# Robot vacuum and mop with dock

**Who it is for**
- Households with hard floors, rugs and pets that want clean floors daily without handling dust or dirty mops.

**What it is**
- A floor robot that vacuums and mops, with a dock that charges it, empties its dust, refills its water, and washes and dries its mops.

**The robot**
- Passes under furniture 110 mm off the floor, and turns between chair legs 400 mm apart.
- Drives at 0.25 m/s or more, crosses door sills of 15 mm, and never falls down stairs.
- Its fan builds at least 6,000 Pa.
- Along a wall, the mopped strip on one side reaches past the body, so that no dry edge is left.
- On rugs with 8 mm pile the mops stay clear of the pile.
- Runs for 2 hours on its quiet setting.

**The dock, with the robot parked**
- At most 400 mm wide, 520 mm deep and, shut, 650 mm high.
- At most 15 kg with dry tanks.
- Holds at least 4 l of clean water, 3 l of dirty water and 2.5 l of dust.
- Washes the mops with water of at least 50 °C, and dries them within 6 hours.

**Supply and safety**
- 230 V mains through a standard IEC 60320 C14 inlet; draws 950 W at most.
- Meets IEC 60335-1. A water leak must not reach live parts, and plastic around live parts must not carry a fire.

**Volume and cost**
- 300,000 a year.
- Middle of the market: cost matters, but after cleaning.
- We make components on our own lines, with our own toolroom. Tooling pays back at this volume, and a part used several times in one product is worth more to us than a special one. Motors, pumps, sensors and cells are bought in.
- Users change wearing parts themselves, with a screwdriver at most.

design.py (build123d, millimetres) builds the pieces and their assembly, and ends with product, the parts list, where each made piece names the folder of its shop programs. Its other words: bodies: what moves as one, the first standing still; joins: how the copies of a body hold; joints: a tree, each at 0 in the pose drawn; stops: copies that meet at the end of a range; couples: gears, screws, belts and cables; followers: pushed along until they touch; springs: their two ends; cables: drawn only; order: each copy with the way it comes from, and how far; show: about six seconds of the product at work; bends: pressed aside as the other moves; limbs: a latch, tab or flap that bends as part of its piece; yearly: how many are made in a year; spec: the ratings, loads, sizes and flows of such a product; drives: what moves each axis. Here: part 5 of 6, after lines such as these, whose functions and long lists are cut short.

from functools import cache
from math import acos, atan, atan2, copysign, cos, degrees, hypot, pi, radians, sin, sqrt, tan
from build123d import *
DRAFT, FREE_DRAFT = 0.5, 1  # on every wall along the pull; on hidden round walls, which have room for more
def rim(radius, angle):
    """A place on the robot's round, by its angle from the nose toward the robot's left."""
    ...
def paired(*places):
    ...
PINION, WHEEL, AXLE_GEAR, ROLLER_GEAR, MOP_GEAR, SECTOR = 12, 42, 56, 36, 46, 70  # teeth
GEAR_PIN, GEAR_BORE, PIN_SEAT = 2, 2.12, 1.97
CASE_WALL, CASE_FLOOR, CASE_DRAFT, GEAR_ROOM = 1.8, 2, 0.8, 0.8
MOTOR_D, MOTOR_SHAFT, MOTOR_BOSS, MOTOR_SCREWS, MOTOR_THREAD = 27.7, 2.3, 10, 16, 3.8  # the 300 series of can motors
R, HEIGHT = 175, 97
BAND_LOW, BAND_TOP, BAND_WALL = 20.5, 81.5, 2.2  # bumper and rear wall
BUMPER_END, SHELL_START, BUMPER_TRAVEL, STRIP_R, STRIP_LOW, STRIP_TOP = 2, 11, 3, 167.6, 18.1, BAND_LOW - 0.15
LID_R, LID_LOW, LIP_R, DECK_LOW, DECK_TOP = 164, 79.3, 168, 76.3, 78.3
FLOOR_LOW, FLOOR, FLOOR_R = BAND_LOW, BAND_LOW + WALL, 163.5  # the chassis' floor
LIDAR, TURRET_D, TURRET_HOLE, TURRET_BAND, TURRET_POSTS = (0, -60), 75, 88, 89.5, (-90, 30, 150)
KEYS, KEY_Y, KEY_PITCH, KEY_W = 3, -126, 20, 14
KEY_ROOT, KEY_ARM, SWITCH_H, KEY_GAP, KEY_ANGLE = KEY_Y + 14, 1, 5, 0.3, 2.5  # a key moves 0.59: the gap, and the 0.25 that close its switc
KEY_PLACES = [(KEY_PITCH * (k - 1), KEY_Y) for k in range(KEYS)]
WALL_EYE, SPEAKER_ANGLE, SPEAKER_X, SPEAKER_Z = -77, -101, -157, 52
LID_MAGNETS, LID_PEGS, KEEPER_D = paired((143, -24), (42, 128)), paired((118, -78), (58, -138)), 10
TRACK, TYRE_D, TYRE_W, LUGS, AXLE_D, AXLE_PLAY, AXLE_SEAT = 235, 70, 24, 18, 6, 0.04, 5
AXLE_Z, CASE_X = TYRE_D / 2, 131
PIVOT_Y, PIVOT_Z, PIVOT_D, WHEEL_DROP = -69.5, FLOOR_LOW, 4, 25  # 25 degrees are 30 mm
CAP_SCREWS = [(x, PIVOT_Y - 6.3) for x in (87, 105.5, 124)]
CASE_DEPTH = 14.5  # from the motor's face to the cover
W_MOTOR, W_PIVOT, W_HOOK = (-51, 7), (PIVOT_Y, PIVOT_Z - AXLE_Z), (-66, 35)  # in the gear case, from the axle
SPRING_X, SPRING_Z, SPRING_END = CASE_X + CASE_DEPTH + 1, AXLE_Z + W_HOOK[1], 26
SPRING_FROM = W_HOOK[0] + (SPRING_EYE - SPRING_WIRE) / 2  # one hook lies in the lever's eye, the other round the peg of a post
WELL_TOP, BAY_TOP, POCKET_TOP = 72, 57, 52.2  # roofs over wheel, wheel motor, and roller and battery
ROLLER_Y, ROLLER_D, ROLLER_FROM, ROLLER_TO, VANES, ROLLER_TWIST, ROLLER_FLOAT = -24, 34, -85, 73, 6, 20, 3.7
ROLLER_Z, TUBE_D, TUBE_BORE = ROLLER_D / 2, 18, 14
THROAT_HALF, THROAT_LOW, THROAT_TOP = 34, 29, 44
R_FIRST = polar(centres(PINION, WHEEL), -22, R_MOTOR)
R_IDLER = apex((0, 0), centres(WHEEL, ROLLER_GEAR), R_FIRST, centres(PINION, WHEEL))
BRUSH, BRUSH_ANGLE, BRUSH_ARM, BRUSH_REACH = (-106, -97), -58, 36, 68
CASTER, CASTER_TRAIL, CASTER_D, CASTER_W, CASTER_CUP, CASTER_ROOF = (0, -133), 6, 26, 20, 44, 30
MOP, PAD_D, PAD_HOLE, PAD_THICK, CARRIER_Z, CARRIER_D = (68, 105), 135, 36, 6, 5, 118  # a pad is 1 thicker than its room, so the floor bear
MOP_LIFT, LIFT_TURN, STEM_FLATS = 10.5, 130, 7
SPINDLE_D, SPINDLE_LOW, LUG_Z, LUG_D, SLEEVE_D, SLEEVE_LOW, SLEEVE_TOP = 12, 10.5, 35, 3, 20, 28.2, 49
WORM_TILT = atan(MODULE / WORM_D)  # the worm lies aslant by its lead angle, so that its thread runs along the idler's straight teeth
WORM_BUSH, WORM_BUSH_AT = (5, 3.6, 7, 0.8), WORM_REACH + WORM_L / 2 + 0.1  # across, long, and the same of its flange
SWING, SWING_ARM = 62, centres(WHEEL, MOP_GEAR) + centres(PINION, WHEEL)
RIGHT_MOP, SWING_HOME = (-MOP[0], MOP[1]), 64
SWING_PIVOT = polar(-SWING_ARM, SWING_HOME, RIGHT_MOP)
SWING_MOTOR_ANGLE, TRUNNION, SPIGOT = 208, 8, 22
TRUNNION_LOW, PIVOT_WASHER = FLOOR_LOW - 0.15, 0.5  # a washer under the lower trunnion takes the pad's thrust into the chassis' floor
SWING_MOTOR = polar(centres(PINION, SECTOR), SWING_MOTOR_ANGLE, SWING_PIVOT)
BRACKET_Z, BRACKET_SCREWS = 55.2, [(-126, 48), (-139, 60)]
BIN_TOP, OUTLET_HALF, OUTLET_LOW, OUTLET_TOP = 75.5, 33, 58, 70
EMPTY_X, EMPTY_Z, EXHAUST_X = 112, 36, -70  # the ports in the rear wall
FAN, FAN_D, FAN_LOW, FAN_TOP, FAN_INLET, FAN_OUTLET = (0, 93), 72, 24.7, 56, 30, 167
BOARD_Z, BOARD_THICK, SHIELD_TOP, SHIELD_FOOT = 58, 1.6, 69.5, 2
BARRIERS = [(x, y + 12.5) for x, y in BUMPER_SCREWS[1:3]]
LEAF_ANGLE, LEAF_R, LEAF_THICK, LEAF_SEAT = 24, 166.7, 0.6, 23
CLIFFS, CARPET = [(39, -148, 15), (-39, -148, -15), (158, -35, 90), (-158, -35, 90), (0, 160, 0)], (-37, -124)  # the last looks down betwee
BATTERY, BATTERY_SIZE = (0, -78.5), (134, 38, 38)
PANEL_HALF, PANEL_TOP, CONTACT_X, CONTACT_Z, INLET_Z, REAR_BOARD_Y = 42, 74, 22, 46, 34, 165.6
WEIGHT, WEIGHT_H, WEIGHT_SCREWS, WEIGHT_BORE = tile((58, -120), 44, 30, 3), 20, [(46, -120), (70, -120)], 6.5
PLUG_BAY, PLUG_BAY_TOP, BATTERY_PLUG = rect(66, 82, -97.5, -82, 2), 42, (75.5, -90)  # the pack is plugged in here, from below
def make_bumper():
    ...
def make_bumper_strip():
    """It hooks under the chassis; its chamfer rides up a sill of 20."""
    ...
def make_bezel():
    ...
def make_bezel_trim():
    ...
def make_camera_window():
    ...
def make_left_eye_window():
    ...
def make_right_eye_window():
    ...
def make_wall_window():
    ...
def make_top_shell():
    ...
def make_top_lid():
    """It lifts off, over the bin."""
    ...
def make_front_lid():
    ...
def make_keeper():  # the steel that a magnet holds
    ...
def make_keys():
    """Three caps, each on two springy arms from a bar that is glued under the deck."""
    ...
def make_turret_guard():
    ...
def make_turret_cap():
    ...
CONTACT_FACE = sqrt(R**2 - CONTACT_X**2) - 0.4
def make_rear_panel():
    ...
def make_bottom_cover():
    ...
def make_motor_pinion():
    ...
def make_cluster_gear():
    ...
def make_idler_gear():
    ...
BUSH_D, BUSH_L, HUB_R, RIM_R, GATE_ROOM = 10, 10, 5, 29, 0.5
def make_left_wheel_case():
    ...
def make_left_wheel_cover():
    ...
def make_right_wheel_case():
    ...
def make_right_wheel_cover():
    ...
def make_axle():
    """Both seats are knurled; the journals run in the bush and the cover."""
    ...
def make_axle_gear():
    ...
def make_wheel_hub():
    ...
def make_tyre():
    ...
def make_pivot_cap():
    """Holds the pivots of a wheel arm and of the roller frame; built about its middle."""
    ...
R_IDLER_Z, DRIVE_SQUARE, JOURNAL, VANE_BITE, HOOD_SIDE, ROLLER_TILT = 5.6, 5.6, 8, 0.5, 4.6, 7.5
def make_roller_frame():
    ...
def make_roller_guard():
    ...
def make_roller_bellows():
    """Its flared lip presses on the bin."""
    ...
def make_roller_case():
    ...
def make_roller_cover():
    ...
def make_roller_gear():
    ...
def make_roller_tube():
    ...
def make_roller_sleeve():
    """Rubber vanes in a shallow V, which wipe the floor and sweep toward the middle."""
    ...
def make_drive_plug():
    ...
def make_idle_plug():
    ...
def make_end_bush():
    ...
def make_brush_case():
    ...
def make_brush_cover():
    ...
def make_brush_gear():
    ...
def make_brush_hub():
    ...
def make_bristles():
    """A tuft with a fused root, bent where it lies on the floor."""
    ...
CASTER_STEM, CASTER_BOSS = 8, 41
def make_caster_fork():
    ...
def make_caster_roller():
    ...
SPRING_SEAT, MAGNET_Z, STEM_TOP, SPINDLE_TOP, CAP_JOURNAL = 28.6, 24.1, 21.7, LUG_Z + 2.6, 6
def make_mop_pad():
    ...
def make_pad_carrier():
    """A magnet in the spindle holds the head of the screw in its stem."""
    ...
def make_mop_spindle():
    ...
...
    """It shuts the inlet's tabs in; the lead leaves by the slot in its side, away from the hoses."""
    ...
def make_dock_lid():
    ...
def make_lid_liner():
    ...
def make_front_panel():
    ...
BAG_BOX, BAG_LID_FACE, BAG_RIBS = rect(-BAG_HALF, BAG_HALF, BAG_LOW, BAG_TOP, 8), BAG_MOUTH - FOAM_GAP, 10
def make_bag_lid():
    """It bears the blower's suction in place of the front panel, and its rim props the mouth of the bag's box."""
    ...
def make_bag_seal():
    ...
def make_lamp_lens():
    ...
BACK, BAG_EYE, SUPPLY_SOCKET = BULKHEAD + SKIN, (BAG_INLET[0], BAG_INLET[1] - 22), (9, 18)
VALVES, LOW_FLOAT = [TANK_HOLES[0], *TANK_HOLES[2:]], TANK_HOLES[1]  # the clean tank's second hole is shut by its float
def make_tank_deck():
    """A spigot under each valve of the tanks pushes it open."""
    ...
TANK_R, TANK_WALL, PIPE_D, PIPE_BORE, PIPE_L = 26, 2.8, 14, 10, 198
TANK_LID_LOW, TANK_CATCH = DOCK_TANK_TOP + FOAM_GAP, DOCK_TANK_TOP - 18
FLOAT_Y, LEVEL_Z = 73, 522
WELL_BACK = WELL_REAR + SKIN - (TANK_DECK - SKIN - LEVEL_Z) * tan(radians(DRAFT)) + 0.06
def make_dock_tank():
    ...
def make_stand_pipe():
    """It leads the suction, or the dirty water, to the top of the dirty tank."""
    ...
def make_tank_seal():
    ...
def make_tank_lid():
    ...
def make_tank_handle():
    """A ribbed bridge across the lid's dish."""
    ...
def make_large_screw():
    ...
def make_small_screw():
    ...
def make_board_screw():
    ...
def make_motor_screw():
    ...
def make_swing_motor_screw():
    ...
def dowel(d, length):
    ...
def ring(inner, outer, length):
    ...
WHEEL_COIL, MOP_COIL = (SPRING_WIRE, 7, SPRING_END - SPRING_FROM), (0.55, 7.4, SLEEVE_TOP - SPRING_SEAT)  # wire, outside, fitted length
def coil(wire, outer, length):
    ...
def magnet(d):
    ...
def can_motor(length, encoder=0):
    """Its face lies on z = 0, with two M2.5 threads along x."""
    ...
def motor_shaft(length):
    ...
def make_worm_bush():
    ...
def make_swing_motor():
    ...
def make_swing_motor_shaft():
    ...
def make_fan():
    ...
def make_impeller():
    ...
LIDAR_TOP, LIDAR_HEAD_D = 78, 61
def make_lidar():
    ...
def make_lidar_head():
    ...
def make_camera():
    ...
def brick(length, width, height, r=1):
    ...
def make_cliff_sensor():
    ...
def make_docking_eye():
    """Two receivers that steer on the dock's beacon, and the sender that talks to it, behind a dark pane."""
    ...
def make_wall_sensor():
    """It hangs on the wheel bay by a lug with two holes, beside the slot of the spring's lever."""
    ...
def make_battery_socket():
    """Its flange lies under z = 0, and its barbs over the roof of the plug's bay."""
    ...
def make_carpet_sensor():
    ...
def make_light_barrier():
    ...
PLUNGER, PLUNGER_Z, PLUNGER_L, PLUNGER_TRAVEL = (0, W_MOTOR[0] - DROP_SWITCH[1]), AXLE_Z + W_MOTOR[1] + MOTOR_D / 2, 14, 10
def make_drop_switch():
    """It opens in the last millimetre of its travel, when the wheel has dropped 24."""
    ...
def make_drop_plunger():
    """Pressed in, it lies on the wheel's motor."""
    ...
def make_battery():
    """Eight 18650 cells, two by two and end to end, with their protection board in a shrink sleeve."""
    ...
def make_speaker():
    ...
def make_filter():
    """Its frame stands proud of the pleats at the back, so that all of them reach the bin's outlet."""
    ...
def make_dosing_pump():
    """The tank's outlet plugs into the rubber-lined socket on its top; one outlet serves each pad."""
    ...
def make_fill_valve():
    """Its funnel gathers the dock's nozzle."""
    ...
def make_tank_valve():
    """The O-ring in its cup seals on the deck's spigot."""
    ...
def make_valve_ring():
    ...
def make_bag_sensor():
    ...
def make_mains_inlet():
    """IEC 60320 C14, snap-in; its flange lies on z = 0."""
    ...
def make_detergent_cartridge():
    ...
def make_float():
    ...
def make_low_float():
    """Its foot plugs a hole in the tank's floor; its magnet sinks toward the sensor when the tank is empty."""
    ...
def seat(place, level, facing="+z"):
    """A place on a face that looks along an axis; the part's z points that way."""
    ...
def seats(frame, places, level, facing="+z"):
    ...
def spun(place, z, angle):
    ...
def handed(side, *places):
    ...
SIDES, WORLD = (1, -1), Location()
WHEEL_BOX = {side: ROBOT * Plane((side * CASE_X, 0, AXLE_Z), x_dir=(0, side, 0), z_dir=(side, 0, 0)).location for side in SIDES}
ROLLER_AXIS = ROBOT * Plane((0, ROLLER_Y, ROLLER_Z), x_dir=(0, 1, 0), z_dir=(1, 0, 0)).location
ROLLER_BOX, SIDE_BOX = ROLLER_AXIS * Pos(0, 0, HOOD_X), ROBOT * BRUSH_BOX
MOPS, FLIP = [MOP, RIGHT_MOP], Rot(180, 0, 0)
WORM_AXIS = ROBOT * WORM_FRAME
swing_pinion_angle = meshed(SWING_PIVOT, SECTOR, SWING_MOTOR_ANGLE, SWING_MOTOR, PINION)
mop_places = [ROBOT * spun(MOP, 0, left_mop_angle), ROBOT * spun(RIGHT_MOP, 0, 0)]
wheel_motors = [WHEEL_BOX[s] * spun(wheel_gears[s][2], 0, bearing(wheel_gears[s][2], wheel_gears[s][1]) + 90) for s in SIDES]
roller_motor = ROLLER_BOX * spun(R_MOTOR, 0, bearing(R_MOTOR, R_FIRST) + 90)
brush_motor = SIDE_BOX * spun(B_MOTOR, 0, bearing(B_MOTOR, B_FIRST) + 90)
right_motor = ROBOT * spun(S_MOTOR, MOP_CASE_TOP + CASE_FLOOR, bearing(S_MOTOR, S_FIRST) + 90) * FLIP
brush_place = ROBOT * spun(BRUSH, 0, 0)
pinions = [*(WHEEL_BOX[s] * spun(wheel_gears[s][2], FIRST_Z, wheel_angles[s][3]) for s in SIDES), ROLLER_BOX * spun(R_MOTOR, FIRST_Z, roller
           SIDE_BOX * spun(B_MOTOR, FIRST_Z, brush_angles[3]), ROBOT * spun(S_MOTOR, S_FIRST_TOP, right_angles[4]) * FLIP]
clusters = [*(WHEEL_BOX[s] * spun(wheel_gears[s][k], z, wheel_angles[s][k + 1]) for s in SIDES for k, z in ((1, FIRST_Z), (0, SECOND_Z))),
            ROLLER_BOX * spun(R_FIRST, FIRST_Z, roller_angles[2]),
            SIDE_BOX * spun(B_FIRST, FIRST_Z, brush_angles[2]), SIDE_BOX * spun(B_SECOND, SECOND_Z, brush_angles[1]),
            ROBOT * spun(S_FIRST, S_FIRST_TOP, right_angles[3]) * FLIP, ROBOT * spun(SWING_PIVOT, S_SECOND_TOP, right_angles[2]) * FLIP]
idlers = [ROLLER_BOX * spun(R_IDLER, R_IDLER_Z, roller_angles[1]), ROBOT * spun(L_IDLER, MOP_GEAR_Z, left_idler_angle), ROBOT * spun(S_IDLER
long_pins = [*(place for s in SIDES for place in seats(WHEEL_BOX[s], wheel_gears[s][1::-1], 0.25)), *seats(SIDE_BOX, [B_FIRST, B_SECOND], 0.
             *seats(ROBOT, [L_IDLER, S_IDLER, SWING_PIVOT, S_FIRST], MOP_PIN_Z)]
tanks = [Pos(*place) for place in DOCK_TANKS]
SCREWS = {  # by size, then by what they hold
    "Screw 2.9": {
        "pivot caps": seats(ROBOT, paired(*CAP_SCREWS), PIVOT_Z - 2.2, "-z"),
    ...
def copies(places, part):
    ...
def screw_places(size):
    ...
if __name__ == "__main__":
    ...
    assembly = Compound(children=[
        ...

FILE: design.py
        seat(BAG_EYE, BACK, "+y") * make_bag_sensor(),  # Bag sensor-1
        WORLD * make_detergent_cartridge(),  # Detergent cartridge-1
        WORLD * make_tower_shell(),  # Tower shell-1
        Pos(0, -TOWER_D, LAMP_Z) * make_lamp_lens(),  # Lamp lens-1
        seat((0, LAMP_Z), -TOWER_D + SHELL_WALL + 1.5, "+y") * brick(16, 8, 4),  # Status lamp-1
        WORLD * make_front_panel(),  # Front panel-1
        WORLD * make_bag_lid(),  # Bag lid-1
        seat((0, (BAG_LOW + BAG_TOP) / 2), BAG_LID_FACE, "+y") * make_bag_seal(),  # Bag seal-1
        WORLD * make_tank_deck(),  # Tank deck-1
        WORLD * make_back_panel(),  # Back panel-1
        seat(INLET, -SUNK, "+y") * make_mains_inlet(),  # Mains inlet-1
        WORLD * make_inlet_cover(),  # Inlet cover-1
        WORLD * make_dock_lid(),  # Dock lid-1
        WORLD * make_lid_liner(),  # Lid liner-1
        *copies([seat(HINGE, side * KNUCKLE_X - 8, "+x") for side in SIDES], dowel(3, 16)),  # Hinge pin
        tanks[0] * make_dock_tank(),  # Clean tank-1
        tanks[1] * make_dock_tank(),  # Dirty tank-1
        *copies(tanks, make_tank_lid()),  # Tank lid
        *copies(tanks, make_tank_handle()),  # Tank handle
        *copies(seats(WORLD, DOCK_TANKS, TANK_LID_LOW - FOAM), make_tank_seal()),  # Tank seal
        *copies(seats(WORLD, VALVES, WELL_FLOOR - 0.6), make_tank_valve()),  # Tank valve
        *copies(seats(WORLD, VALVES, WELL_FLOOR - 0.6), make_valve_ring()),  # Valve ring
        Pos(*LOW_FLOAT, WELL_FLOOR + 3 + TANK_WALL) * make_low_float(),  # Low float-1
        Pos(*DOCK_TANKS[1], TANK_LID_LOW) * Pos(0, FLOAT_Y) * make_float(),  # Float-1
        *copies([seat((DOCK_TANKS[1][0], LEVEL_Z), WELL_BACK, "+y"), seat(LOW_FLOAT, WELL_FLOOR - SKIN, "-z")], brick(20, 12, 5)),  # Level sensor
        *copies(seats(WORLD, VALVES[1:], WELL_FLOOR + 7), make_stand_pipe()),  # Stand pipe
        ROBOT * make_chassis(),  # Chassis-1
        ROBOT * make_bottom_cover(),  # Bottom cover-1
        ROBOT * make_top_shell(),  # Top shell-1
        ROBOT * make_top_lid(),  # Top lid-1
        ROBOT * make_front_lid(),  # Front lid-1
        ROBOT * make_keys(),  # Keys-1
        ROBOT * make_turret_guard(),  # Turret guard-1
        ROBOT * Pos(*LIDAR, HEIGHT - 0.6) * make_turret_cap(),  # Turret cap-1
        ROBOT * make_lidar(),  # Lidar-1
        ROBOT * spun(LIDAR, 0, 30) * make_lidar_head(),  # Lidar head-1
        ROBOT * make_bumper(),  # Bumper-1
        ROBOT * make_bumper_strip(),  # Bumper strip-1
        ROBOT * make_bezel(),  # Bezel-1
        ROBOT * make_bezel_trim(),  # Bezel trim-1
        ROBOT * make_camera_window(),  # Camera window-1
        ROBOT * make_left_eye_window(),  # Left eye window-1
        ROBOT * make_right_eye_window(),  # Right eye window-1
        ROBOT * make_wall_window(),  # Wall window-1
        *copies([ROBOT * spun(rim(LEAF_R, a), LEAF_SEAT, a) for a in (-LEAF_ANGLE, LEAF_ANGLE)], make_bumper_spring()),  # Bumper spring
        ROBOT * make_rear_panel(),  # Rear panel-1
        *copies([ROBOT * Pos(x, CONTACT_FACE, z) for x, z in paired((CONTACT_X, CONTACT_Z))], make_charging_plate()),  # Charging plate
        ROBOT * seat((0, INLET_Z), R - 0.2, "-y") * make_fill_valve(),  # Fill valve-1
        ROBOT * make_docking_eye(),  # Docking eye-1
        ROBOT * seat((0, 0), REAR_BOARD_Y + BOARD_THICK, "-y") * make_rear_board(),  # Rear board-1
        ROBOT * Pos(0, 0, BOARD_Z) * make_main_board(),  # Main board-1
        ROBOT * make_board_shield(),  # Board shield-1
        ROBOT * Pos(0, 0, SHIELD_TOP) * make_key_board(),  # Key board-1
        ROBOT * Pos(0, 0, BOARD_Z) * make_sensor_board(),  # Sensor board-1
        ROBOT * make_camera(),  # Camera-1
        ROBOT * Pos(*BATTERY, POCKET_TOP - BATTERY_SIZE[2]) * make_battery(),  # Battery-1
        ROBOT * Pos(*BATTERY_PLUG, PLUG_BAY_TOP) * make_battery_socket(),  # Battery socket-1
        *copies([ROBOT * spun(c[:2], FLOOR_LOW, c[2]) for c in CLIFFS], make_cliff_sensor()),  # Cliff sensor
        ROBOT * Pos(*CARPET, FLOOR_LOW) * make_carpet_sensor(),  # Carpet sensor-1
        *copies(seats(ROBOT, BARRIERS, FLOOR), make_light_barrier()),  # Bumper sensor
        *copies(seats(ROBOT, paired(DROP_SWITCH), 0), make_drop_switch()),  # Drop switch
        *copies(seats(ROBOT, paired((DROP_SWITCH[0], W_MOTOR[0])), PLUNGER_Z), make_drop_plunger()),  # Drop plunger
        ROBOT * make_wall_sensor(),  # Wall sensor-1
        ROBOT * seat((rim(R, SPEAKER_ANGLE)[1], SPEAKER_Z), SPEAKER_X, "-x") * make_speaker(),  # Speaker-1
        WHEEL_BOX[1] * make_left_wheel_case(),  # Left wheel case-1
        WHEEL_BOX[1] * make_left_wheel_cover(),  # Left wheel cover-1
        WHEEL_BOX[-1] * make_right_wheel_case(),  # Right wheel case-1
        WHEEL_BOX[-1] * make_right_wheel_cover(),  # Right wheel cover-1
        *copies(WHEEL_BOX.values(), make_axle()),  # Axle
        *copies(WHEEL_BOX.values(), make_axle_gear()),  # Axle gear
        *copies(WHEEL_BOX.values(), make_wheel_hub()),  # Wheel hub
        *copies(WHEEL_BOX.values(), make_tyre()),  # Tyre
        *copies([box * Pos(0, 0, CASE_FLOOR - BUSH_L) for box in WHEEL_BOX.values()], ring(AXLE_D, BUSH_D, BUSH_L)),  # Axle bush
        *copies([WHEEL_BOX[s] * Pos(*handed(s, W_PIVOT)[0], CASE_DEPTH - 40) for s in SIDES], dowel(PIVOT_D, 40)),  # Pivot pin
        *copies([ROBOT * Pos(s * CAP_SCREWS[1][0], 0, 0) for s in SIDES], make_pivot_cap()),  # Pivot cap
        *copies(seats(ROBOT, paired((SPRING_X, SPRING_Z)), SPRING_FROM, "+y"), coil(*WHEEL_COIL)),  # Wheel spring
        *copies(wheel_motors, can_motor(32.6, 3.5)),  # Wheel motor
        *copies(wheel_motors, motor_shaft(10)),  # Wheel motor shaft
        *copies(pinions, make_motor_pinion()),  # Motor pinion
        *copies(clusters, make_cluster_gear()),  # Cluster gear
        *copies(idlers, make_idler_gear()),  # Idler gear
        *copies(long_pins, dowel(GEAR_PIN, 16)),  # Gear pin
        *copies(seats(ROLLER_BOX, [R_FIRST, R_IDLER], 0.3), dowel(GEAR_PIN, 12)),  # Short gear pin
        ROBOT * make_roller_frame(),  # Roller frame-1
        ROBOT * make_roller_guard(),  # Roller guard-1
        ROBOT * make_roller_bellows(),  # Roller bellows-1
        ROLLER_BOX * make_roller_case(),  # Roller case-1
        ROLLER_BOX * make_roller_cover(),  # Roller cover-1
        ROLLER_BOX * make_roller_gear(),  # Roller gear-1
        roller_motor * can_motor(37.8),  # Roller motor-1
        roller_motor * motor_shaft(10),  # Roller motor shaft-1
        ROLLER_AXIS * make_roller_tube(),  # Roller tube-1
        ROLLER_AXIS * make_roller_sleeve(),  # Roller sleeve-1
        ROLLER_AXIS * Pos(0, 0, ROLLER_TO) * make_drive_plug(),  # Drive plug-1
        ROLLER_AXIS * Pos(0, 0, ROLLER_FROM) * FLIP * make_idle_plug(),  # Idle plug-1
        ROLLER_AXIS * Pos(0, 0, ROLLER_FROM) * FLIP * make_end_bush(),  # End bush-1
        SIDE_BOX * make_brush_case(),  # Brush case-1
        SIDE_BOX * make_brush_cover(),  # Brush cover-1
        SIDE_BOX * make_brush_gear(),  # Brush gear-1
        brush_motor * can_motor(19),  # Brush motor-1
        brush_motor * motor_shaft(10),  # Brush motor shaft-1
        brush_place * make_brush_hub(),  # Brush hub-1
        *copies([brush_place * Rot(0, 0, BRUSH_ANGLE + 120 * k) for k in range(3)], make_bristles()),  # Bristles
        ROBOT * Pos(*CASTER) * make_caster_fork(),  # Caster fork-1
        ROBOT * seat((CASTER[1] - CASTER_TRAIL, CASTER_D / 2), 0, "+x") * make_caster_roller(),  # Caster roller-1
        ROBOT * seat((CASTER[1] - CASTER_TRAIL, CASTER_D / 2), -13, "+x") * dowel(3, 26),  # Caster pin-1
        ROBOT * Pos(*CASTER, CASTER_BOSS + 0.3) * ring(3.2, 9, 0.8),  # Caster washer-1
        ROBOT * make_nose_weight(),  # Nose weight-1
        *copies(seats(ROBOT, WEIGHT_SCREWS, FLOOR + WEIGHT_H), ring(3.2, 9, 0.8)),  # Weight washer
        ROBOT * make_left_mop_case(),  # Left mop case-1
        ROBOT * make_left_mop_cover(),  # Left mop cover-1
        WORM_AXIS * can_motor(37.8),  # Left mop motor-1
        WORM_AXIS * motor_shaft(27.5),  # Left mop motor shaft-1
        WORM_AXIS * Pos(0, 0, WORM_BUSH_AT) * make_worm_bush(),  # Worm bush-1
        WORM_AXIS * make_worm(),  # Worm-1
        ROBOT * make_swing_case(),  # Swing case-1
        ROBOT * make_swing_cover(),  # Swing cover-1
        right_motor * can_motor(18),  # Right mop motor-1
        right_motor * motor_shaft(8),  # Right mop motor shaft-1
        ROBOT * make_swing_bracket(),  # Swing bracket-1
        ROBOT * Pos(*SWING_PIVOT, SECTOR_Z) * make_sector(),  # Sector-1
        ROBOT * Pos(*SWING_PIVOT, SECTOR_TOP) * ring(2.4, 7, 0.5),  # Sector washer-1
        ROBOT * Pos(*SWING_PIVOT, TRUNNION_LOW - PIVOT_WASHER) * ring(2.4, 11, PIVOT_WASHER),  # Pivot washer-1
        ROBOT * spun(SWING_MOTOR, BRACKET_Z, SWING_MOTOR_ANGLE + 90) * make_swing_motor(),  # Swing motor-1
        ROBOT * spun(SWING_MOTOR, BRACKET_Z, swing_pinion_angle) * make_swing_motor_shaft(),  # Swing motor shaft-1
        ROBOT * spun(SWING_MOTOR, SECTOR_Z - 0.3, swing_pinion_angle) * make_swing_pinion(),  # Swing pinion-1
        *copies(seats(ROBOT, N20_SCREWS, BRACKET_Z + 2), make_swing_motor_screw()),  # Swing motor screw
        mop_places[0] * make_left_lift_sleeve(),  # Left lift sleeve-1
        mop_places[1] * make_right_lift_sleeve(),  # Right lift sleeve-1
        *copies(mop_places, make_sleeve_cap()),  # Sleeve cap
        *copies(mop_places, make_mop_spindle()),  # Mop spindle
        *copies(seats(ROBOT, MOPS, SPRING_SEAT), coil(*MOP_COIL)),  # Mop spring
        *copies(seats(ROBOT, MOPS, FLOOR_LOW + 2), make_drag_seal()),  # Drag seal
        *copies([ROBOT * spun(MOP, DRAG_Z, DRAG_ANGLE), ROBOT * spun(RIGHT_MOP, DRAG_Z, DRAG_ANGLE) * FLIP], make_drag_spring()),  # Drag spring
        *copies(mop_places, make_pad_carrier()),  # Pad carrier
        *copies([place * Pos(0, 0, CARRIER_Z - PAD_THICK) for place in mop_places], make_mop_pad()),  # Mop pad
        ROBOT * make_bin(),  # Bin-1
        ROBOT * make_bin_lid(),  # Bin lid-1
        ROBOT * Pos(0, 0, BIN_TOP - BIN_SEAL[0]) * make_bin_seal(),  # Bin seal-1
        ROBOT * seat((0, (OUTLET_LOW + OUTLET_TOP) / 2), OUTLET_FLANGE, "-y") * make_outlet_gasket(),  # Outlet gasket-1
        ROBOT * spun(DUST_FACE, FLOOR + DUST_GASKET[1][1] / 2, BIN_SLANT + 180) * Rot(90 - DRAFT, 0, 0) * make_dust_gasket(),  # Dust gasket-1
        ROBOT * Pos(0, FILTER_BACK, BIN_FLOOR) * make_filter(),  # Filter-1
        ROBOT * seat((0, BIN_FLOOR + FILTER[2] / 2), FILTER_BACK, "+y") * make_filter_seal(),  # Filter seal-1
        ROBOT * Location((0, 4.9, (THROAT_LOW + THROAT_TOP) / 2 + 2), (-90 + DRAFT, 0, 0)) * make_inlet_flap(),  # Inlet flap-1
        ROBOT * Pos(DUST_X, FLAP_Y, FLAP_Z) * Rot(0, 0, BIN_SLANT + 180) * Rot(-90 - DRAFT, 0, 0) * make_dust_flap(),  # Dust flap-1
        ROBOT * Pos(*FAN, FLOOR) * make_fan_mount(),  # Fan mount-1
        ROBOT * make_fan(),  # Fan-1
        ROBOT * Pos(*FAN) * make_impeller(),  # Impeller-1
        ROBOT * make_fan_holder(),  # Fan holder-1
        ROBOT * make_fan_cover(),  # Fan cover-1
        ROBOT * make_exhaust_duct(),  # Exhaust duct-1
        ROBOT * Pos(EXHAUST_X + 0.6, 146, FLOOR + 13.25) * Rot(90, 0, 0) * make_silencer(),  # Silencer-1

        ROBOT * make_dust_duct(),  # Dust duct-1
        ROBOT * make_water_tank(),  # Water tank-1
        ROBOT * make_water_tank_lid(),  # Water tank lid-1
        ROBOT * make_dosing_pump(),  # Dosing pump-1
        *copies(seats(WORLD, FRONT_MAGNETS, RECESS_Y, "+y"), magnet(PANEL_MAGNET)),  # Panel magnet
        *copies(seats(ROBOT, LID_MAGNETS, DECK_TOP - 2.6) + seats(ROBOT, MOPS, MAGNET_Z), magnet(6)),  # Magnet
        *copies(seats(WORLD, FRONT_MAGNETS, RECESS_Y, "-y") + seats(ROBOT, LID_MAGNETS, LID_LOW, "-z"), make_keeper()),  # Keeper
        *copies(screw_places("Screw 2.9"), make_large_screw()),  # Screw 2.9
        *copies(screw_places("Screw 2.2"), make_small_screw()),  # Screw 2.2
        *copies(screw_places("Board screw"), make_board_screw()),  # Board screw
        *copies(screw_places("Motor screw"), make_motor_screw()),  # Motor screw
    ])


# ---------------------------------------------------------------- product
WHITE, BLACK, GREY, CHAMPAGNE, DARK = "#f4f4f2 plastic", "black plastic", "light grey plastic", "#dbd0bf paint", "#15171a plastic"
POM, NATURAL = "acetal (POM)", "#efece2 plastic"
MADE = {  # material and finish: pieces
    ("ABS", WHITE): ["Ramp", "Dock lid", "Top shell", "Top lid", "Front lid", "Bumper", "Rear panel", "Keys"],
    ("ABS", GREY): ["Lid liner", "Pad carrier", "Stand pipe", "Bag lid"],
    ("ABS V0", WHITE): ["Back panel", "Inlet cover", "Base", "Tower shell"],
    ("ABS V0", GREY): ["Bay liner", "Tank deck", "Air duct", "Duct cover", "Dryer duct"],
    ("PBT-GF30 V0", BLACK): ["Heater tray"],
    ("PC-ABS V0", GREY): ["Dock frame", "Blower housing", "Supply hood"],
    ("PC-ABS", BLACK): ["Chassis"],
    ("ABS", CHAMPAGNE): ["Front panel", "Bezel trim"],
    ("ABS", "#4a4540 plastic"): ["Bezel"],
    ("ABS", BLACK): ["Washboard", "Bottom cover", "Bumper strip", "Left wheel case", "Right wheel case", "Wheel hub", "Pivot cap",
                     "Roller frame", "Roller guard", "Roller tube", "Drive plug", "Brush case",
                     "Swing bracket", "Fan holder", "Fan cover", "Exhaust duct", "Dust duct"],
    ("PC", WHITE): ["Turret guard"],
    ("PC", DARK): ["Left eye window", "Right eye window", "Wall window", "Beacon window"],
    ("PC", "#23262b clear"): ["Camera window"],
    ("PC", "clear"): ["Bin", "Bin lid", "Water tank", "Water tank lid"],
    ("PC", "#b8b8b4 plastic"): ["Lamp lens"],
    ("PP", "#dfe3e0 plastic"): ["Board shield"],
    ("ABS", "#dfe3e0 plastic"): ["Clean tank", "Tank lid", "Tank handle"],
    ("ABS", "dark grey plastic"): ["Dirty tank"],
    (POM, NATURAL): ["Motor pinion", "Cluster gear", "Idler gear", "Axle gear", "Roller gear", "Brush gear", "Sector", "Swing pinion", "Left lift sleeve",
                     "Right lift sleeve", "Sleeve cap", "Idle plug"],
    (POM, BLACK): ["Caster roller"],
    ("PA6", BLACK): ["Caster fork", "Mop spindle", "End bush", "Left wheel cover", "Right wheel cover", "Roller case", "Roller cover", "Brush cover",
                     "Left mop case", "Left mop cover", "Swing case", "Swing cover"],
    ("TPE", "black rubber"): ["Tyre", "Brush hub", "Roller sleeve"],
    ("rubber EPDM", "black rubber"): ["Roller bellows", "Inlet flap", "Dust flap", "Drag seal"],
    ("silicone", "light grey rubber"): ["Dust boot", "Air boot"],
    ("foam", "dark grey foam"): ["Silencer", "Bag seal", "Tank seal", "Bin seal", "Filter seal", "Outlet gasket", "Dust gasket", "Fan mount", "Blower mount"],  # closed-cell EPDM, but for the silencer
    ("felt", "light grey felt"): ["Mop pad"],
    ("aluminium 5052-H32", "#e3d8c8 paint"): ["Turret cap"],
    ("galvanised steel DX51D", "zinc steel"): ["Keeper"],
    ("stainless spring steel 301", "stainless steel"): ["Bumper spring", "Drag spring"],
    ("sintered steel", "steel"): ["Nose weight"],
    ("brass C260", "nickel"): ["Charging plate"],
    ("brass C360", "brass"): ["Worm"],
    ("stainless steel 303", "stainless steel"): ["Axle"],
    ("stainless steel 304", "stainless steel"): ["Wheel spring", "Mop spring"],
    ("FR4", "green"): ["Main board", "Key board", "Sensor board", "Rear board", "Dock board"],
}
pieces = {name: {"folder": name.lower().replace(" ", "_"), "material": material, "finish": finish} for (material, finish), names in MADE.items() for name in names}
pieces["Clean tank"]["folder"] = pieces["Dirty tank"]["folder"] = "dock_tank"
pieces["Bumper spring"]["flexible"] = pieces["Drag spring"]["flexible"] = True


def unit(name, grams, finish=BLACK, material="ABS", **more):
    return {"bought": name, "grams": grams, "finish": finish, "material": material, **more}


def tapped(apart, d, pitch, depth):
    return [{"male": False, "d": d, "pitch": pitch, "from": [x, 0, 0], "to": [x, 0, -depth]} for x in (-apart / 2, apart / 2)]


for name, kind, grams in (("Wheel motor", "brushed DC motor 360 with Hall encoder and knurled shaft, 14.4 V, 4600 rpm, 8 mNm", 58), ("Roller motor", "brushed DC motor 385, knurled shaft, 14.4 V, 13000 rpm, 8 mNm", 75),
                          ("Brush motor", "short brushed DC motor 28 x 19, knurled shaft, 14.4 V, 7700 rpm, 1.5 mNm", 34), ("Left mop motor", "brushed DC motor 385, long knurled shaft, 14.4 V, 8300 rpm, 11 mNm", 75),
                          ("Right mop motor", "brushless motor 28 x 18 with driver and knurled shaft, 14.4 V, 8500 rpm, 7 mNm", 42)):
    pieces[name] = unit(kind, grams, "zinc steel", "steel", threads=tapped(MOTOR_SCREWS, 2.5, 0.45, MOTOR_THREAD))
    pieces[f"{name} shaft"] = unit(kind, 0.6, "steel", "steel")
N20, FAN_UNIT, LIDAR_UNIT = "micro metal gear motor N20 with encoder and a slip clutch of 0.08 N m, 12 V, 60 rpm", "brushless fan motor with volute and driver, 14.4 V 45 W, 38000 rpm, 7000 Pa", "lidar scanner with its motor and belt, 5 V 1.2 W, 6 Hz"
DETECTOR = "plunger switch 13 x 6 with lead, 10 mm travel, 0.1 A, panel type"
pieces |= {
    "Swing motor": unit(N20, 12, "brass", "steel", threads=tapped(9, 1.6, 0.35, 2.6)), "Swing motor shaft": unit(N20, 0.7, "steel", "steel"),
    "Fan": unit(FAN_UNIT, 145), "Impeller": unit(FAN_UNIT, 25, GREY), "Lidar": unit(LIDAR_UNIT, 80, material="PBT-GF30"), "Lidar head": unit(LIDAR_UNIT, 40, DARK),
    "Battery": unit("lithium-ion pack 4S2P 18650, 14.4 V 5200 mAh, with protection board and thermistor", 395, "blue plastic"),
    "Camera": unit("colour camera with two line lasers, lamps and its own vision processor, 5 V 1.5 W", 42, "#2b2d30 plastic"),
    "Cliff sensor": unit("infrared cliff sensor module, 3.3 V", 2.5), "Carpet sensor": unit("ultrasonic carpet sensor 14 mm, 5 V", 4, GREY),
    "Wall sensor": unit("infrared wall distance sensor module, 3.3 V", 4), "Bumper sensor": unit("slotted light barrier with lead, 3.3 V", 1),
    "Drop switch": unit(DETECTOR, 1.4), "Drop plunger": unit(DETECTOR, 0.1, NATURAL), "Speaker": unit("voice loudspeaker 28 mm, 8 ohm, 1.5 W", 6, "zinc steel", "steel"),
    "Dosing pump": unit("peristaltic dosing pump with two outlets, 12 V 1 W", 26, NATURAL), "Fill valve": unit("water check valve 9 mm", 1),
    "Filter": unit("pleated E11 filter cartridge 96 x 48 x 14, with a screen in front", 15, "white", "card"), "Bristles": unit("tuft of PA6 bristles 0.15", 0.3, "dark grey plastic", "PA6", flexible=True),
    "Axle bush": unit("sintered bush 6 x 10 x 10", 3.4, "bronze", "sintered bronze"), "Worm bush": unit("flanged sintered bush 2.3 x 5 x 3.6", 0.5, "bronze", "sintered bronze"),
    "Docking eye": unit("infrared docking transceiver, two receivers and a sender behind a pane, 3.3 V", 2, DARK, "PC"),
    "Battery socket": unit("Micro-Fit 3.0 panel plug, 3-pole, snap-in, 8.5 A", 1.5, material="PA6"),
    "Blower": unit("vacuum blower 230 V 650 W with thermal cut-out", 980, "zinc steel", "steel"),
    "Drain pump": unit("diaphragm vacuum pump 20 V 6 W, with relief valve at 9 kPa", 110, NATURAL), "Clean water pump": unit("diaphragm water pump with changeover valve and a sprung anti-siphon valve of 15 kPa, 20 V 5 W", 105, NATURAL),
    "Detergent pump": unit("peristaltic pump 20 V 2 W", 60, NATURAL),
    "Water heater": unit("insulated flow heater 230 V 900 W with covered terminals, thermistor, thermostat and thermal fuse", 210, "aluminium", "aluminium"),
    "Dryer": unit("PTC fan heater 20 V 40 W with thermostat and thermal fuse", 85, material="PBT-GF30"),
    "Power board": unit("power supply 230 V to 20 V, 5 A, with fuse and two relay outputs", 190, "green", "FR4"),
    "Mains inlet": unit("IEC 60320 C14 inlet, snap-in, 10 A", 9, material="PA6"), "Beacon": unit("infrared docking beacon module, 5 V", 6),
    "Status lamp": unit("white LED module, 5 V 20 mA", 1), "Charging pin": unit("sprung charging contact 7 mm, 3 A", 3, "nickel", "brass"),
    "Refill nozzle": unit("refill nozzle 8 mm with soft tip", 1, GREY, "silicone"), "Wash jet": unit("elbow spout 6 mm, push-in", 1, GREY, "silicone"),
    "Tank valve": unit("self-closing tank valve 10 mm, with an O-ring groove", 2, GREY), "Valve ring": unit("O-ring 5.5 x 1.5", 0.05, "black rubber", "rubber EPDM"),
    "Low float": unit("level float with magnet, on a 10 mm plug", 4, NATURAL), "Tray probe": unit("water level probe with two stainless pins", 2),
    "Bag sensor": unit("infrared reflex sensor 5 mm, 5 V", 1),
    "Float": unit("level float 22 x 34 with ring magnet 20 x 14 x 5 N42, on its stem", 9, NATURAL), "Level sensor": unit("Hall level sensor module, 5 V", 2), "Strainer": unit("suction strainer 16 mm in a rubber sleeve", 2, GREY, "TPE"),
    "Dust bag": unit("nonwoven dust bag 3.2 l with card collar", 32, "white felt", "felt"), "Detergent cartridge": unit("detergent cartridge 200 ml, with a sealing ring on its spout", 38, NATURAL, "PP"),
    "Screw 2.9": {"bought": "TAPPING 2.9x9.5"}, "Screw 2.2": {"bought": "TAPPING 2.2x6.5"}, "Board screw": {"bought": "TAPPING 2.2x8"},
    "Motor screw": {"bought": "ISO7045 M2.5x5"}, "Swing motor screw": {"bought": "ISO7045 M1.6x4"},  # both are bought with a locking patch on the thread
    "Magnet": {"bought": "MAGNET 6x3"}, "Panel magnet": {"bought": "MAGNET 10x3"}, "Foot": {"bought": "FOOT 10x3"},
    "Gear pin": {"bought": "ISO2338 2x16"}, "Short gear pin": {"bought": "ISO2338 2x12"}, "Pivot pin": unit("steel pin 4 x 40, knurled at one end", 3.9, "zinc steel", "steel"),
    "Hinge pin": unit("grooved pin ISO 8742 3 x 16, grooves in its middle third", 0.9, "zinc steel", "steel"),
    "Caster pin": unit("steel pin 3 x 26, knurled at one end", 1.4, "zinc steel", "steel"),
    **{name: unit("large washer ISO 7093 M3", 0.35, "zinc steel", "steel") for name in ("Caster washer", "Weight washer")},
    "Sector washer": unit("washer 2.4 x 7 x 0.5", 0.13, "zinc steel", "steel"), "Pivot washer": unit("washer 2.4 x 11 x 0.5", 0.36, "zinc steel", "steel"),
}


def each(name, *numbers):
    return [f"{name}-{k}" for k in numbers]


def first(*names):
    return [f"{name}-1" for name in names]


def screws(*groups):
    """The copies of the screws that hold these things."""
    found = []
    for size, table in SCREWS.items():
        holds = [group for group, places in table.items() for _ in places]
        found += [f"{size}-{k}" for k, group in enumerate(holds, 1) if group in groups]
    return found


UP, DOWN, LEFT, RIGHT, AHEAD, ASTERN = way(0, 0, 1), way(0, 0, -1), way(1, 0, 0), way(-1, 0, 0), way(0, -1, 0), way(0, 1, 0)
WORM_WAY, MOTOR_WAY = (way(side * cos(WORM_TILT), 0, -side * sin(WORM_TILT)) for side in SIDES)
ABOVE, BELOW, FRONT, REAR = [0, 0, 1], [0, 0, -1], [0, -1, 0], [0, 1, 0]
bodies, joints, couples, followers, drives, stops, springs = {"dock": []}, [], [], [], [], [], []


def joint(name, parts, on, place, axis, kind="hinge", **more):
    bodies[name] = parts
    joints.append({"name": name, "type": kind, "on": on, "moves": name, "at": list(place.position) if isinstance(place, Location) else place, "axis": axis, **more})


def gearing(output, gear, teeth, on, axis, *stages):
    """Hinges and couples from an output back to its motor; a stage is (name, copies, place, teeth toward the output, teeth toward the motor)."""
    for name, parts, place, meshing, following in stages:
        joint(name, parts, on, place, axis)
        couples.append({"follows": name, "drive": output, "ratio": -teeth / meshing, "between": [parts[0], gear]})
        output, gear, teeth = name, parts[0], following


def drive(name, motor, rated, peak, speed, shaft=None):
    drives.append({"joint": name, "by": [motor, shaft or motor.replace("-", " shaft-")], "rated": rated, "peak": peak, "speed": speed, "brake": False})


joint("dock lid", first("Dock lid", "Lid liner"), "dock", [0, *HINGE], [-1, 0, 0], range=[0, LID_OPEN], holds_by="hand")
stops += [{"joint": "dock lid", "at": 0, "between": first("Dock lid", "Tank deck")}, {"joint": "dock lid", "at": LID_OPEN, "between": first("Dock lid", "Tank deck")}]
PADS_UP = {"left mop lift": -LIFT_TURN, "right mop lift": LIFT_TURN}
joint("robot", [*first("Chassis", "Bottom cover", "Top shell", "Top lid", "Front lid", "Keys", "Turret guard", "Turret cap", "Lidar", "Rear panel", "Fill valve", "Rear board", "Main board",
                       "Board shield", "Key board", "Sensor board", "Camera", "Battery", "Carpet sensor", "Wall sensor", "Speaker", "Brush case", "Brush cover", "Brush motor",
                       "Left mop case", "Left mop cover", "Left mop motor", "Drag seal", "Drag spring", "Worm bush", "Docking eye", "Battery socket", "Filter seal", "Nose weight",
                       "Swing bracket", "Swing motor", "Bin", "Bin lid", "Filter", "Inlet flap", "Dust flap",
                       "Bin seal", "Outlet gasket", "Dust gasket", "Fan mount", "Fan", "Fan holder", "Fan cover", "Exhaust duct", "Silencer", "Dust duct", "Water tank", "Water tank lid", "Dosing pump"),
                *(copy for name in ("Bumper spring", "Charging plate", "Bumper sensor", "Drop switch", "Pivot cap", "Wheel spring", "Swing motor screw", "Weight washer") for copy in each(name, 1, 2)),
                *each("Cliff sensor", 1, 2, 3, 4, 5), *each("Gear pin", 5, 6, 7, 8), *each("Magnet", 1, 2, 3, 4), *each("Keeper", 5, 6, 7, 8),
                *screws("pivot caps", "brush unit", "left mop", "swing bracket", "fan", "exhaust", "dust duct", "doser", "weight", "water tank", "top shell", "bottom cover", "brush cover",
                        "left mop cover", "leaves", "camera", "main board", "key board", "sensor board", "rear board", "lidar", "turret", "brush motor", "left mop motor")],
      "dock", at(0, 0, 0), AHEAD, "slide", range=[0, LEAVE], comes_out=True, lifts_off=True, holds_by="load",
      after=PADS_UP)
OUT = PADS_UP | {"robot": LEAVE}
joint("bumper", [*first("Bumper", "Bumper strip", "Bezel", "Bezel trim", "Camera window", "Left eye window", "Right eye window", "Wall window"), *screws("strip")],
      "robot", at(0, -R, BAND_LOW), ASTERN, "slide", range=[0, BUMPER_TRAVEL])
stops += [{"joint": "bumper", "at": end, "between": first("Bumper", "Chassis")} for end in (0, BUMPER_TRAVEL)]

for k, side, hand in ((1, 1, "left"), (2, -1, "right")):
    arm, wheel, box, case, cover = f"{hand} arm", f"{hand} wheel", WHEEL_BOX[side], f"{hand.title()} wheel case-1", f"{hand.title()} wheel cover-1"
    joint(arm, [case, cover, f"Axle bush-{k}", f"Pivot pin-{k}", f"Wheel motor-{k}", *each("Gear pin", 2 * k - 1, 2 * k), *screws(wheel, f"{wheel} motor")],
          "robot", at(side * CASE_X, PIVOT_Y, PIVOT_Z), RIGHT, range=[0, WHEEL_DROP], after=OUT, lifted=True)
    joint(f"{hand} drop switch", [f"Drop plunger-{k}"], "robot", at(side * DROP_SWITCH[0], W_MOTOR[0], BAY_TOP), DOWN, "slide", range=[0, PLUNGER_TRAVEL])
    followers.append({"joint": f"{hand} drop switch", "between": [f"Drop plunger-{k}", f"Wheel motor-{k}"], "toward": 1})
    joint(wheel, [f"{name}-{k}" for name in ("Axle gear", "Axle", "Wheel hub", "Tyre")], arm, at(side * TRACK / 2, 0, AXLE_Z), LEFT)
    gearing(wheel, f"Axle gear-{k}", AXLE_GEAR, arm, LEFT, (f"{wheel} second gear", [f"Cluster gear-{2 * k}"], clusters[2 * k - 1], PINION, WHEEL),
            (f"{wheel} first gear", [f"Cluster gear-{2 * k - 1}"], clusters[2 * k - 2], PINION, WHEEL),
            (f"{wheel} rotor", [f"Motor pinion-{k}", f"Wheel motor shaft-{k}"], pinions[k - 1], PINION, 0))
    drive(wheel, f"Wheel motor-{k}", 0.37, 0.7, 480)  # 57:1; each peak is that of the bridge's current limit
    stops += [{"joint": arm, "at": 0, "between": [case, "Chassis-1"]}, {"joint": arm, "at": WHEEL_DROP, "between": [cover, "Chassis-1"]}]
    springs.append({"copy": f"Wheel spring-{k}", "from": [arm, at(side * SPRING_X, SPRING_FROM, SPRING_Z)], "to": ["robot", at(side * SPRING_X, SPRING_END, SPRING_Z)]})

joint("roller frame", [*first("Roller frame", "Roller guard", "Roller bellows", "Roller case", "Roller cover", "Roller motor", "End bush"), *each("Short gear pin", 1, 2),
                       *screws("roller cover", "roller case", "roller motor")], "robot", at(0, PIVOT_Y, PIVOT_Z), LEFT, range=[0, ROLLER_FLOAT])
stops += [{"joint": "roller frame", "at": 0, "between": first("Roller frame", "Bottom cover")}, {"joint": "roller frame", "at": ROLLER_FLOAT, "between": first("Roller frame", "Chassis")}]
joint("roller", first("Roller gear", "Roller tube", "Roller sleeve", "Drive plug", "Idle plug"), "roller frame", ROLLER_AXIS, LEFT)
gearing("roller", "Roller gear-1", ROLLER_GEAR, "roller frame", LEFT, ("roller idler", ["Idler gear-1"], idlers[0], WHEEL, WHEEL),
        ("roller first gear", ["Cluster gear-5"], clusters[4], PINION, WHEEL), ("roller rotor", ["Motor pinion-3", "Roller motor shaft-1"], pinions[2], PINION, 0))
drive("roller", "Roller motor-1", 0.07, 0.17, 7200)  # 10.5:1

joint("side brush", [*first("Brush gear", "Brush hub"), *each("Bristles", 1, 2, 3), *screws("brush")], "robot", at(*BRUSH, FLOOR_LOW), UP)
gearing("side brush", "Brush gear-1", WHEEL, "robot", UP, ("brush second gear", ["Cluster gear-7"], clusters[6], PINION, WHEEL),
        ("brush first gear", ["Cluster gear-6"], clusters[5], PINION, WHEEL), ("brush rotor", ["Motor pinion-4", "Brush motor shaft-1"], pinions[3], PINION, 0))
drive("side brush", "Brush motor-1", 0.045, 0.25, 1080)  # 43:1
joint("caster", [*first("Caster fork", "Caster pin", "Caster washer"), *screws("caster")], "robot", at(*CASTER, CASTER_BOSS), UP)
joint("caster roller", first("Caster roller"), "caster", at(0, CASTER[1] - CASTER_TRAIL, CASTER_D / 2), LEFT)

joint("mop swing", [*first("Swing case", "Swing cover", "Right mop motor", "Sector", "Sector washer", "Pivot washer"), "Drag seal-2", "Drag spring-2", *each("Gear pin", 9, 10, 11),
                    *screws("swing cover", "sector", "swing pivot", "right mop motor")], "robot", at(*SWING_PIVOT, FLOOR), UP, range=[0, SWING],
      after=OUT)
gearing("mop swing", "Sector-1", SECTOR, "robot", UP, ("swing rotor", first("Swing pinion", "Swing motor shaft"), at(*SWING_MOTOR, BRACKET_Z), PINION, 0))
drive("mop swing", "Swing motor-1", 0.26, 0.46, 62)  # 5.8:1 after the gear motor; 11 N on the pad slip its clutch, and push the mop in
for k, side, hand, on in ((1, -1, "left", "robot"), (2, 1, "right", "mop swing")):
    spin, lift, place = f"{hand} mop", f"{hand} mop lift", MOPS[k - 1]
    joint(spin, [f"{hand.title()} lift sleeve-1", f"Sleeve cap-{k}", f"Mop spring-{k}"], on, at(*place, LUG_Z), UP)
    joint(lift, [f"Mop spindle-{k}", f"Pad carrier-{k}", f"Mop pad-{k}", f"Magnet-{4 + k}", *screws(f"{hand} carrier")], spin, at(*place, LUG_Z), UP, "screw",
          pitch=side * MOP_LIFT * 360 / LIFT_TURN, range=sorted([0, side * LIFT_TURN]))  # the same motor, run backward against the drag spring
    springs.append({"copy": f"Mop spring-{k}", "from": [lift, at(*place, SPRING_SEAT)], "to": [spin, at(*place, SLEEVE_TOP)]})
    stops += [{"joint": lift, "at": 0, "between": [f"Mop spindle-{k}", f"{hand.title()} lift sleeve-1"]}, {"joint": lift, "at": side * LIFT_TURN, "between": [f"Mop spindle-{k}", f"Sleeve cap-{k}"]}]
joint("left mop idler", ["Idler gear-2"], "robot", idlers[1], UP)
joint("left mop rotor", first("Worm", "Left mop motor shaft"), "robot", WORM_AXIS, WORM_WAY)
couples += [{"follows": "left mop idler", "drive": "left mop rotor", "ratio": 1 / WHEEL, "between": ["Idler gear-2", "Worm-1"]},
            {"follows": "left mop", "drive": "left mop idler", "ratio": -WHEEL / MOP_GEAR, "between": ["Left lift sleeve-1", "Idler gear-2"]}]
drive("left mop rotor", "Left mop motor-1", 0.011, 0.03, 1080 * MOP_GEAR)  # at the worm; 46:1, greased, gives the sleeve 0.22 N m at 180 rpm, of which pad and drag take 0.15
drive("right mop", "Right mop motor-1", 0.25, 0.6, 1080)  # 47:1
gearing("right mop", "Right lift sleeve-1", MOP_GEAR, "mop swing", UP, ("right mop idler", ["Idler gear-3"], idlers[2], WHEEL, WHEEL),
        ("right mop second gear", ["Cluster gear-9"], clusters[8], PINION, WHEEL), ("right mop first gear", ["Cluster gear-8"], clusters[7], PINION, WHEEL),
        ("right mop rotor", ["Motor pinion-5", "Right mop motor shaft-1"], pinions[4], PINION, 0))
joint("lidar", first("Lidar head"), "robot", at(*LIDAR, LIDAR_TOP), UP)
drive("lidar", "Lidar-1", 0.005, 0.015, 2160, "Lidar head-1")
joint("fan", first("Impeller"), "robot", at(*FAN, 35), UP)
drive("fan", "Fan-1", 0.0095, 0.02, 228000, "Impeller-1")


limbs = [{"name": f"key {k}", "of": "Keys-1", "box": [[x - KEY_PITCH / 2, KEY_Y - KEY_W, DECK_LOW - 2], [x + KEY_PITCH / 2, KEY_ROOT - 0.5, BAND_TOP + 1]],
          "at": at(x, KEY_ROOT - 0.5, DECK_LOW - KEY_ARM / 2), "axis": LEFT, "range": [0, KEY_ANGLE]} for k, (x, _) in enumerate(KEY_PLACES, 1)]


def joined(how, holder, *held):
    return [[copy, holder, how] for copy in held]


def pairs(how, *names):
    return [[f"{a}-{k}", f"{b}-{k}", how] for a, b in names for k in (1, 2)]


joins = [
    *joined("press", "Base-1", "Ramp-1"),  # the dock's weight keeps its sockets on the ramp's tapered pegs
    *joined("press", "Base-1", "Strainer-1"), *joined("glue", "Base-1", *each("Foot", 1, 2, 3, 4)), *joined("rests", "Base-1", "Washboard-1"),
    *joined("press", "Bay liner-1", *first("Dust boot", "Air boot", "Refill nozzle"), *each("Wash jet", 1, 2), *each("Air duct", 1, 2)),
    *joined("glue", "Bay liner-1", *each("Charging pin", 1, 2), "Tray probe-1"), *joined("weld", "Bay liner-1", "Dryer duct-1"), *joined("glue", "Dock frame-1", "Bag sensor-1"),
    *joined("glue", "Beacon window-1", *first("Bay liner", "Beacon")), *joined("glue", "Lamp lens-1", *first("Tower shell", "Status lamp")),
    *pairs("weld", ("Duct cover", "Air duct")), *joined("press", "Dock frame-1", *first("Dust bag", "Air duct")), *joined("rests", "Dock frame-1", "Detergent cartridge-1"),
    *joined("weld", "Dock lid-1", "Lid liner-1"),
    *joined("glue", "Blower mount-1", *first("Blower", "Dock frame")), *joined("glue", "Blower mount-2", "Blower housing-1"), *joined("glue", "Tank deck-1", *each("Level sensor", 1, 2)),
    *pairs("glue", ("Tank seal", "Tank lid")), *pairs("weld", ("Tank handle", "Tank lid")), *([f"Stand pipe-{k}", f"Tank valve-{k + 1}", "glue"] for k in (1, 2)),
    *joined("weld", "Front panel-1", "Bag lid-1"), *joined("glue", "Bag lid-1", "Bag seal-1"), *joined("weld", "Back panel-1", "Inlet cover-1"),
    *joined("glue", "Exhaust duct-1", "Silencer-1"), *joined("rests", "Chassis-1", "Bin-1"), *joined("glue", "Tower shell-1", *each("Panel magnet", 1, 2, 3, 4)),
    *joined("glue", "Front panel-1", *each("Keeper", 1, 2, 3, 4)), *([f"Keeper-{k}", f"Panel magnet-{k}", "magnet"] for k in range(1, 5)),
    *([f"Keeper-{k + 4}", f"Magnet-{k}", "magnet"] for k in range(1, 5)),
    *joined("snap", "Back panel-1", "Mains inlet-1"), *joined("press", "Tank deck-1", *each("Hinge pin", 1, 2)), *joined("rests", "Tank deck-1", *first("Clean tank", "Dirty tank")),
    *joined("snap", "Clean tank-1", "Tank lid-1"), *joined("snap", "Dirty tank-1", "Tank lid-2"), *joined("glue", "Clean tank-1", *first("Tank valve", "Low float")),
    *joined("glue", "Dirty tank-1", *each("Tank valve", 2, 3)), *joined("weld", "Tank lid-2", "Float-1"),
    *joined("glue", "Top shell-1", "Keys-1", *each("Magnet", 1, 2, 3, 4)), *joined("glue", "Top lid-1", *each("Keeper", 5, 6, 7, 8)), *joined("glue", "Turret guard-1", "Turret cap-1"),
    *joined("press", "Top shell-1", "Front lid-1"),
    *joined("glue", "Bumper-1", *first("Bezel", "Wall window")), *joined("glue", "Bezel-1", *first("Bezel trim", "Camera window", "Left eye window", "Right eye window")),
    *joined("glue", "Rear panel-1", *each("Charging plate", 1, 2), *first("Fill valve", "Docking eye")), *joined("snap", "Chassis-1", "Battery socket-1"),
    *joined("glue", "Chassis-1", *each("Cliff sensor", 1, 2, 3, 4, 5), *each("Bumper sensor", 1, 2), *each("Drop switch", 1, 2), *first("Carpet sensor", "Wall sensor", "Speaker", "Fan mount")),
    *pairs("press", ("Axle gear", "Axle"), ("Wheel hub", "Axle"), ("Motor pinion", "Wheel motor shaft")), *pairs("overmould", ("Tyre", "Wheel hub")),
    *joined("press", "Left wheel case-1", *first("Axle bush", "Pivot pin"), *each("Gear pin", 1, 2)),
    *joined("press", "Right wheel case-1", "Axle bush-2", "Pivot pin-2", *each("Gear pin", 3, 4)),
    *joined("press", "Roller case-1", *each("Short gear pin", 1, 2)), *joined("glue", "Roller tube-1", "Drive plug-1"), *joined("press", "Roller tube-1", "Idle plug-1"),
    *joined("overmould", "Roller tube-1", "Roller sleeve-1"), *joined("glue", "Roller frame-1", "Roller bellows-1"), *joined("snap", "Roller frame-1", "Roller guard-1"),
    *([f"Motor pinion-{k}", f"{motor} motor shaft-1", "press"] for k, motor in ((3, "Roller"), (4, "Brush"), (5, "Right mop"))),
    *joined("press", "Brush case-1", *each("Gear pin", 5, 6, 7)), *joined("press", "Caster fork-1", "Caster pin-1"),
    *joined("glue", "Brush hub-1", *each("Bristles", 1, 2, 3)),
    *joined("press", "Left mop case-1", "Gear pin-8"), *joined("press", "Swing case-1", *each("Gear pin", 9, 10, 11)),
    *joined("glue", "Left mop case-1", "Drag seal-1"), *joined("glue", "Swing case-1", "Drag seal-2"),
    *joined("press", "Left mop motor shaft-1", "Worm-1"), *joined("press", "Swing motor shaft-1", "Swing pinion-1"),
    *joined("weld", "Left lift sleeve-1", "Sleeve cap-1"), *joined("weld", "Right lift sleeve-1", "Sleeve cap-2"),
    *pairs("glue", ("Mop pad", "Pad carrier")),
    *joined("glue", "Mop spindle-1", "Magnet-5"), *joined("glue", "Mop spindle-2", "Magnet-6"),
    *joined("magnet", "Magnet-5", *screws("left carrier")), *joined("magnet", "Magnet-6", *screws("right carrier")),
    *joined("glue", "Filter-1", "Filter seal-1"), *joined("glue", "Bin lid-1", "Bin seal-1"), *joined("press", "Bin-1", "Bin seal-1"), *joined("glue", "Fan cover-1", "Outlet gasket-1"), *joined("glue", "Dust duct-1", "Dust gasket-1"),
    *joined("snap", "Bin-1", "Bin lid-1"),
    *joined("glue", "Bin-1", *first("Inlet flap", "Dust flap")),  # along their top edges only, so that they swing open
    *joined("weld", "Water tank-1", "Water tank lid-1"),
]


def put(direction, travel, *steps):
    """Steps that all come from one side; a name without a number is that piece's only copy."""
    named = [step if isinstance(step, list) else [step if step[0] == "@" or step[-1].isdigit() else f"{step}-1"] for step in steps]
    return [{"put": step, "from": direction, "travel": travel} for step in named]


def aside(name, base, *steps):
    return [{"group": name, "steps": [{"put": [base if base[-1].isdigit() else f"{base}-1"]}, *(step for some in steps for step in some)]}]


def motor_on(motor, group, outward, inward, pinion):
    return put(inward, 60, [motor, motor.replace("-", " shaft-")]) + put(outward, 50, screws(group), pinion)


def wheel_module(k, hand, outward, inward):
    return aside(f"{hand} wheel module", f"{hand.title()} wheel case", put(inward, 60, f"Axle bush-{k}", f"Pivot pin-{k}"),
                 motor_on(f"Wheel motor-{k}", f"{hand} wheel motor", outward, inward, f"Motor pinion-{k}"), put(inward, 80, f"Axle-{k}"),
                 put(outward, 50, each("Gear pin", 2 * k - 1, 2 * k), f"Cluster gear-{2 * k - 1}", f"Cluster gear-{2 * k}", f"Axle gear-{k}", f"{hand.title()} wheel cover", screws(f"{hand} wheel")),
                 aside(f"{hand} wheel", f"Wheel hub-{k}", put(outward, 40, f"Tyre-{k}")), put(inward, 70, f"@{hand} wheel"))


def lift_unit(k, hand):
    return aside(f"{hand} lift", f"Mop spindle-{k}", put(DOWN, 30, f"Magnet-{4 + k}"), put(DOWN, 50, f"{hand.title()} lift sleeve"), put(UP, 40, f"Mop spring-{k}", f"Sleeve cap-{k}"))


def pad_unit(k, hand):
    return aside(f"{hand} pad", f"Pad carrier-{k}", put(UP, 20, screws(f"{hand} carrier")), put(DOWN, 20, f"Mop pad-{k}"))


def tank_unit(k, name, valves, inside, *fittings):
    return aside(name.lower(), name, put(BELOW, 30, each("Tank valve", *valves), each("Valve ring", *valves)), put(ABOVE, 240, inside),
                 aside(f"tank lid {k}", f"Tank lid-{k}", put(ABOVE, 20, f"Tank handle-{k}"), put(BELOW, 70, f"Tank seal-{k}", *fittings)), put(ABOVE, 70, f"@tank lid {k}"))


ROLLER_IN = {"put": ["@roller"], "turn": {"at": at(ROLLER_TO + 1.2, ROLLER_Y, ROLLER_Z), "axis": AHEAD, "angle": ROLLER_TILT},
             "path": [way(-5 * cos(radians(ROLLER_TILT)), 0, -5 * sin(radians(ROLLER_TILT))), way(0, 0, -50)]}  # as the user fits it: drive end first, then swung up
robot_order = aside(
    "robot", "Chassis", put(UP, 90, [*each("Cliff sensor", 1, 2, 3, 4, 5), *each("Drop switch", 1, 2), *each("Drop plunger", 1, 2),
                                     *first("Carpet sensor", "Wall sensor", "Speaker", "Fan mount")]), put(DOWN, 50, "Battery socket"),
    wheel_module(1, "left", LEFT, RIGHT), wheel_module(2, "right", RIGHT, LEFT),
    aside("roller unit", "Roller frame",
          aside("roller", "Roller tube", put(LEFT, 180, "Roller sleeve", "Drive plug"), put(RIGHT, 30, "Idle plug", "End bush")),
          aside("roller drive", "Roller case", motor_on("Roller motor-1", "roller motor", LEFT, RIGHT, "Motor pinion-3"),
                put(LEFT, 50, each("Short gear pin", 1, 2), "Cluster gear-5", "Idler gear-1", "Roller gear", "Roller cover", screws("roller cover"))),
          put(LEFT, 70, "@roller drive", screws("roller case")), put(ASTERN, 20, "Roller bellows")),
    aside("brush unit", "Brush case", motor_on("Brush motor-1", "brush motor", DOWN, UP, "Motor pinion-4"),
          put(DOWN, 50, each("Gear pin", 5, 6, 7), "Cluster gear-6", "Cluster gear-7", "Brush gear", "Brush cover", screws("brush cover"))),
    aside("caster", "Caster fork", put(DOWN, 30, "Caster roller"), put(LEFT, 50, "Caster pin")),
    put(DOWN, 90, "@left wheel module", "@right wheel module", "@roller unit", each("Pivot cap", 1, 2), screws("pivot caps"), "@brush unit", screws("brush unit"), "@caster"),
    put(UP, 70, "Caster washer", screws("caster"), each("Wheel spring", 1, 2), "Nose weight", each("Weight washer", 1, 2), screws("weight")),
    aside("left mop unit", "Left mop case", lift_unit(1, "left"), put(UP, 60, "Drag seal-1", "Drag spring-1", "@left lift", "Gear pin-8", "Idler gear-2"),
          aside("left mop head", "Left mop cover", aside("worm motor", "Left mop motor", put(WORM_WAY, 50, "Left mop motor shaft", "Worm", "Worm bush")),
                put(MOTOR_WAY, 60, "@worm motor"), put(WORM_WAY, 50, screws("left mop motor"))),
          put(UP, 60, "@left mop head", screws("left mop cover"))),
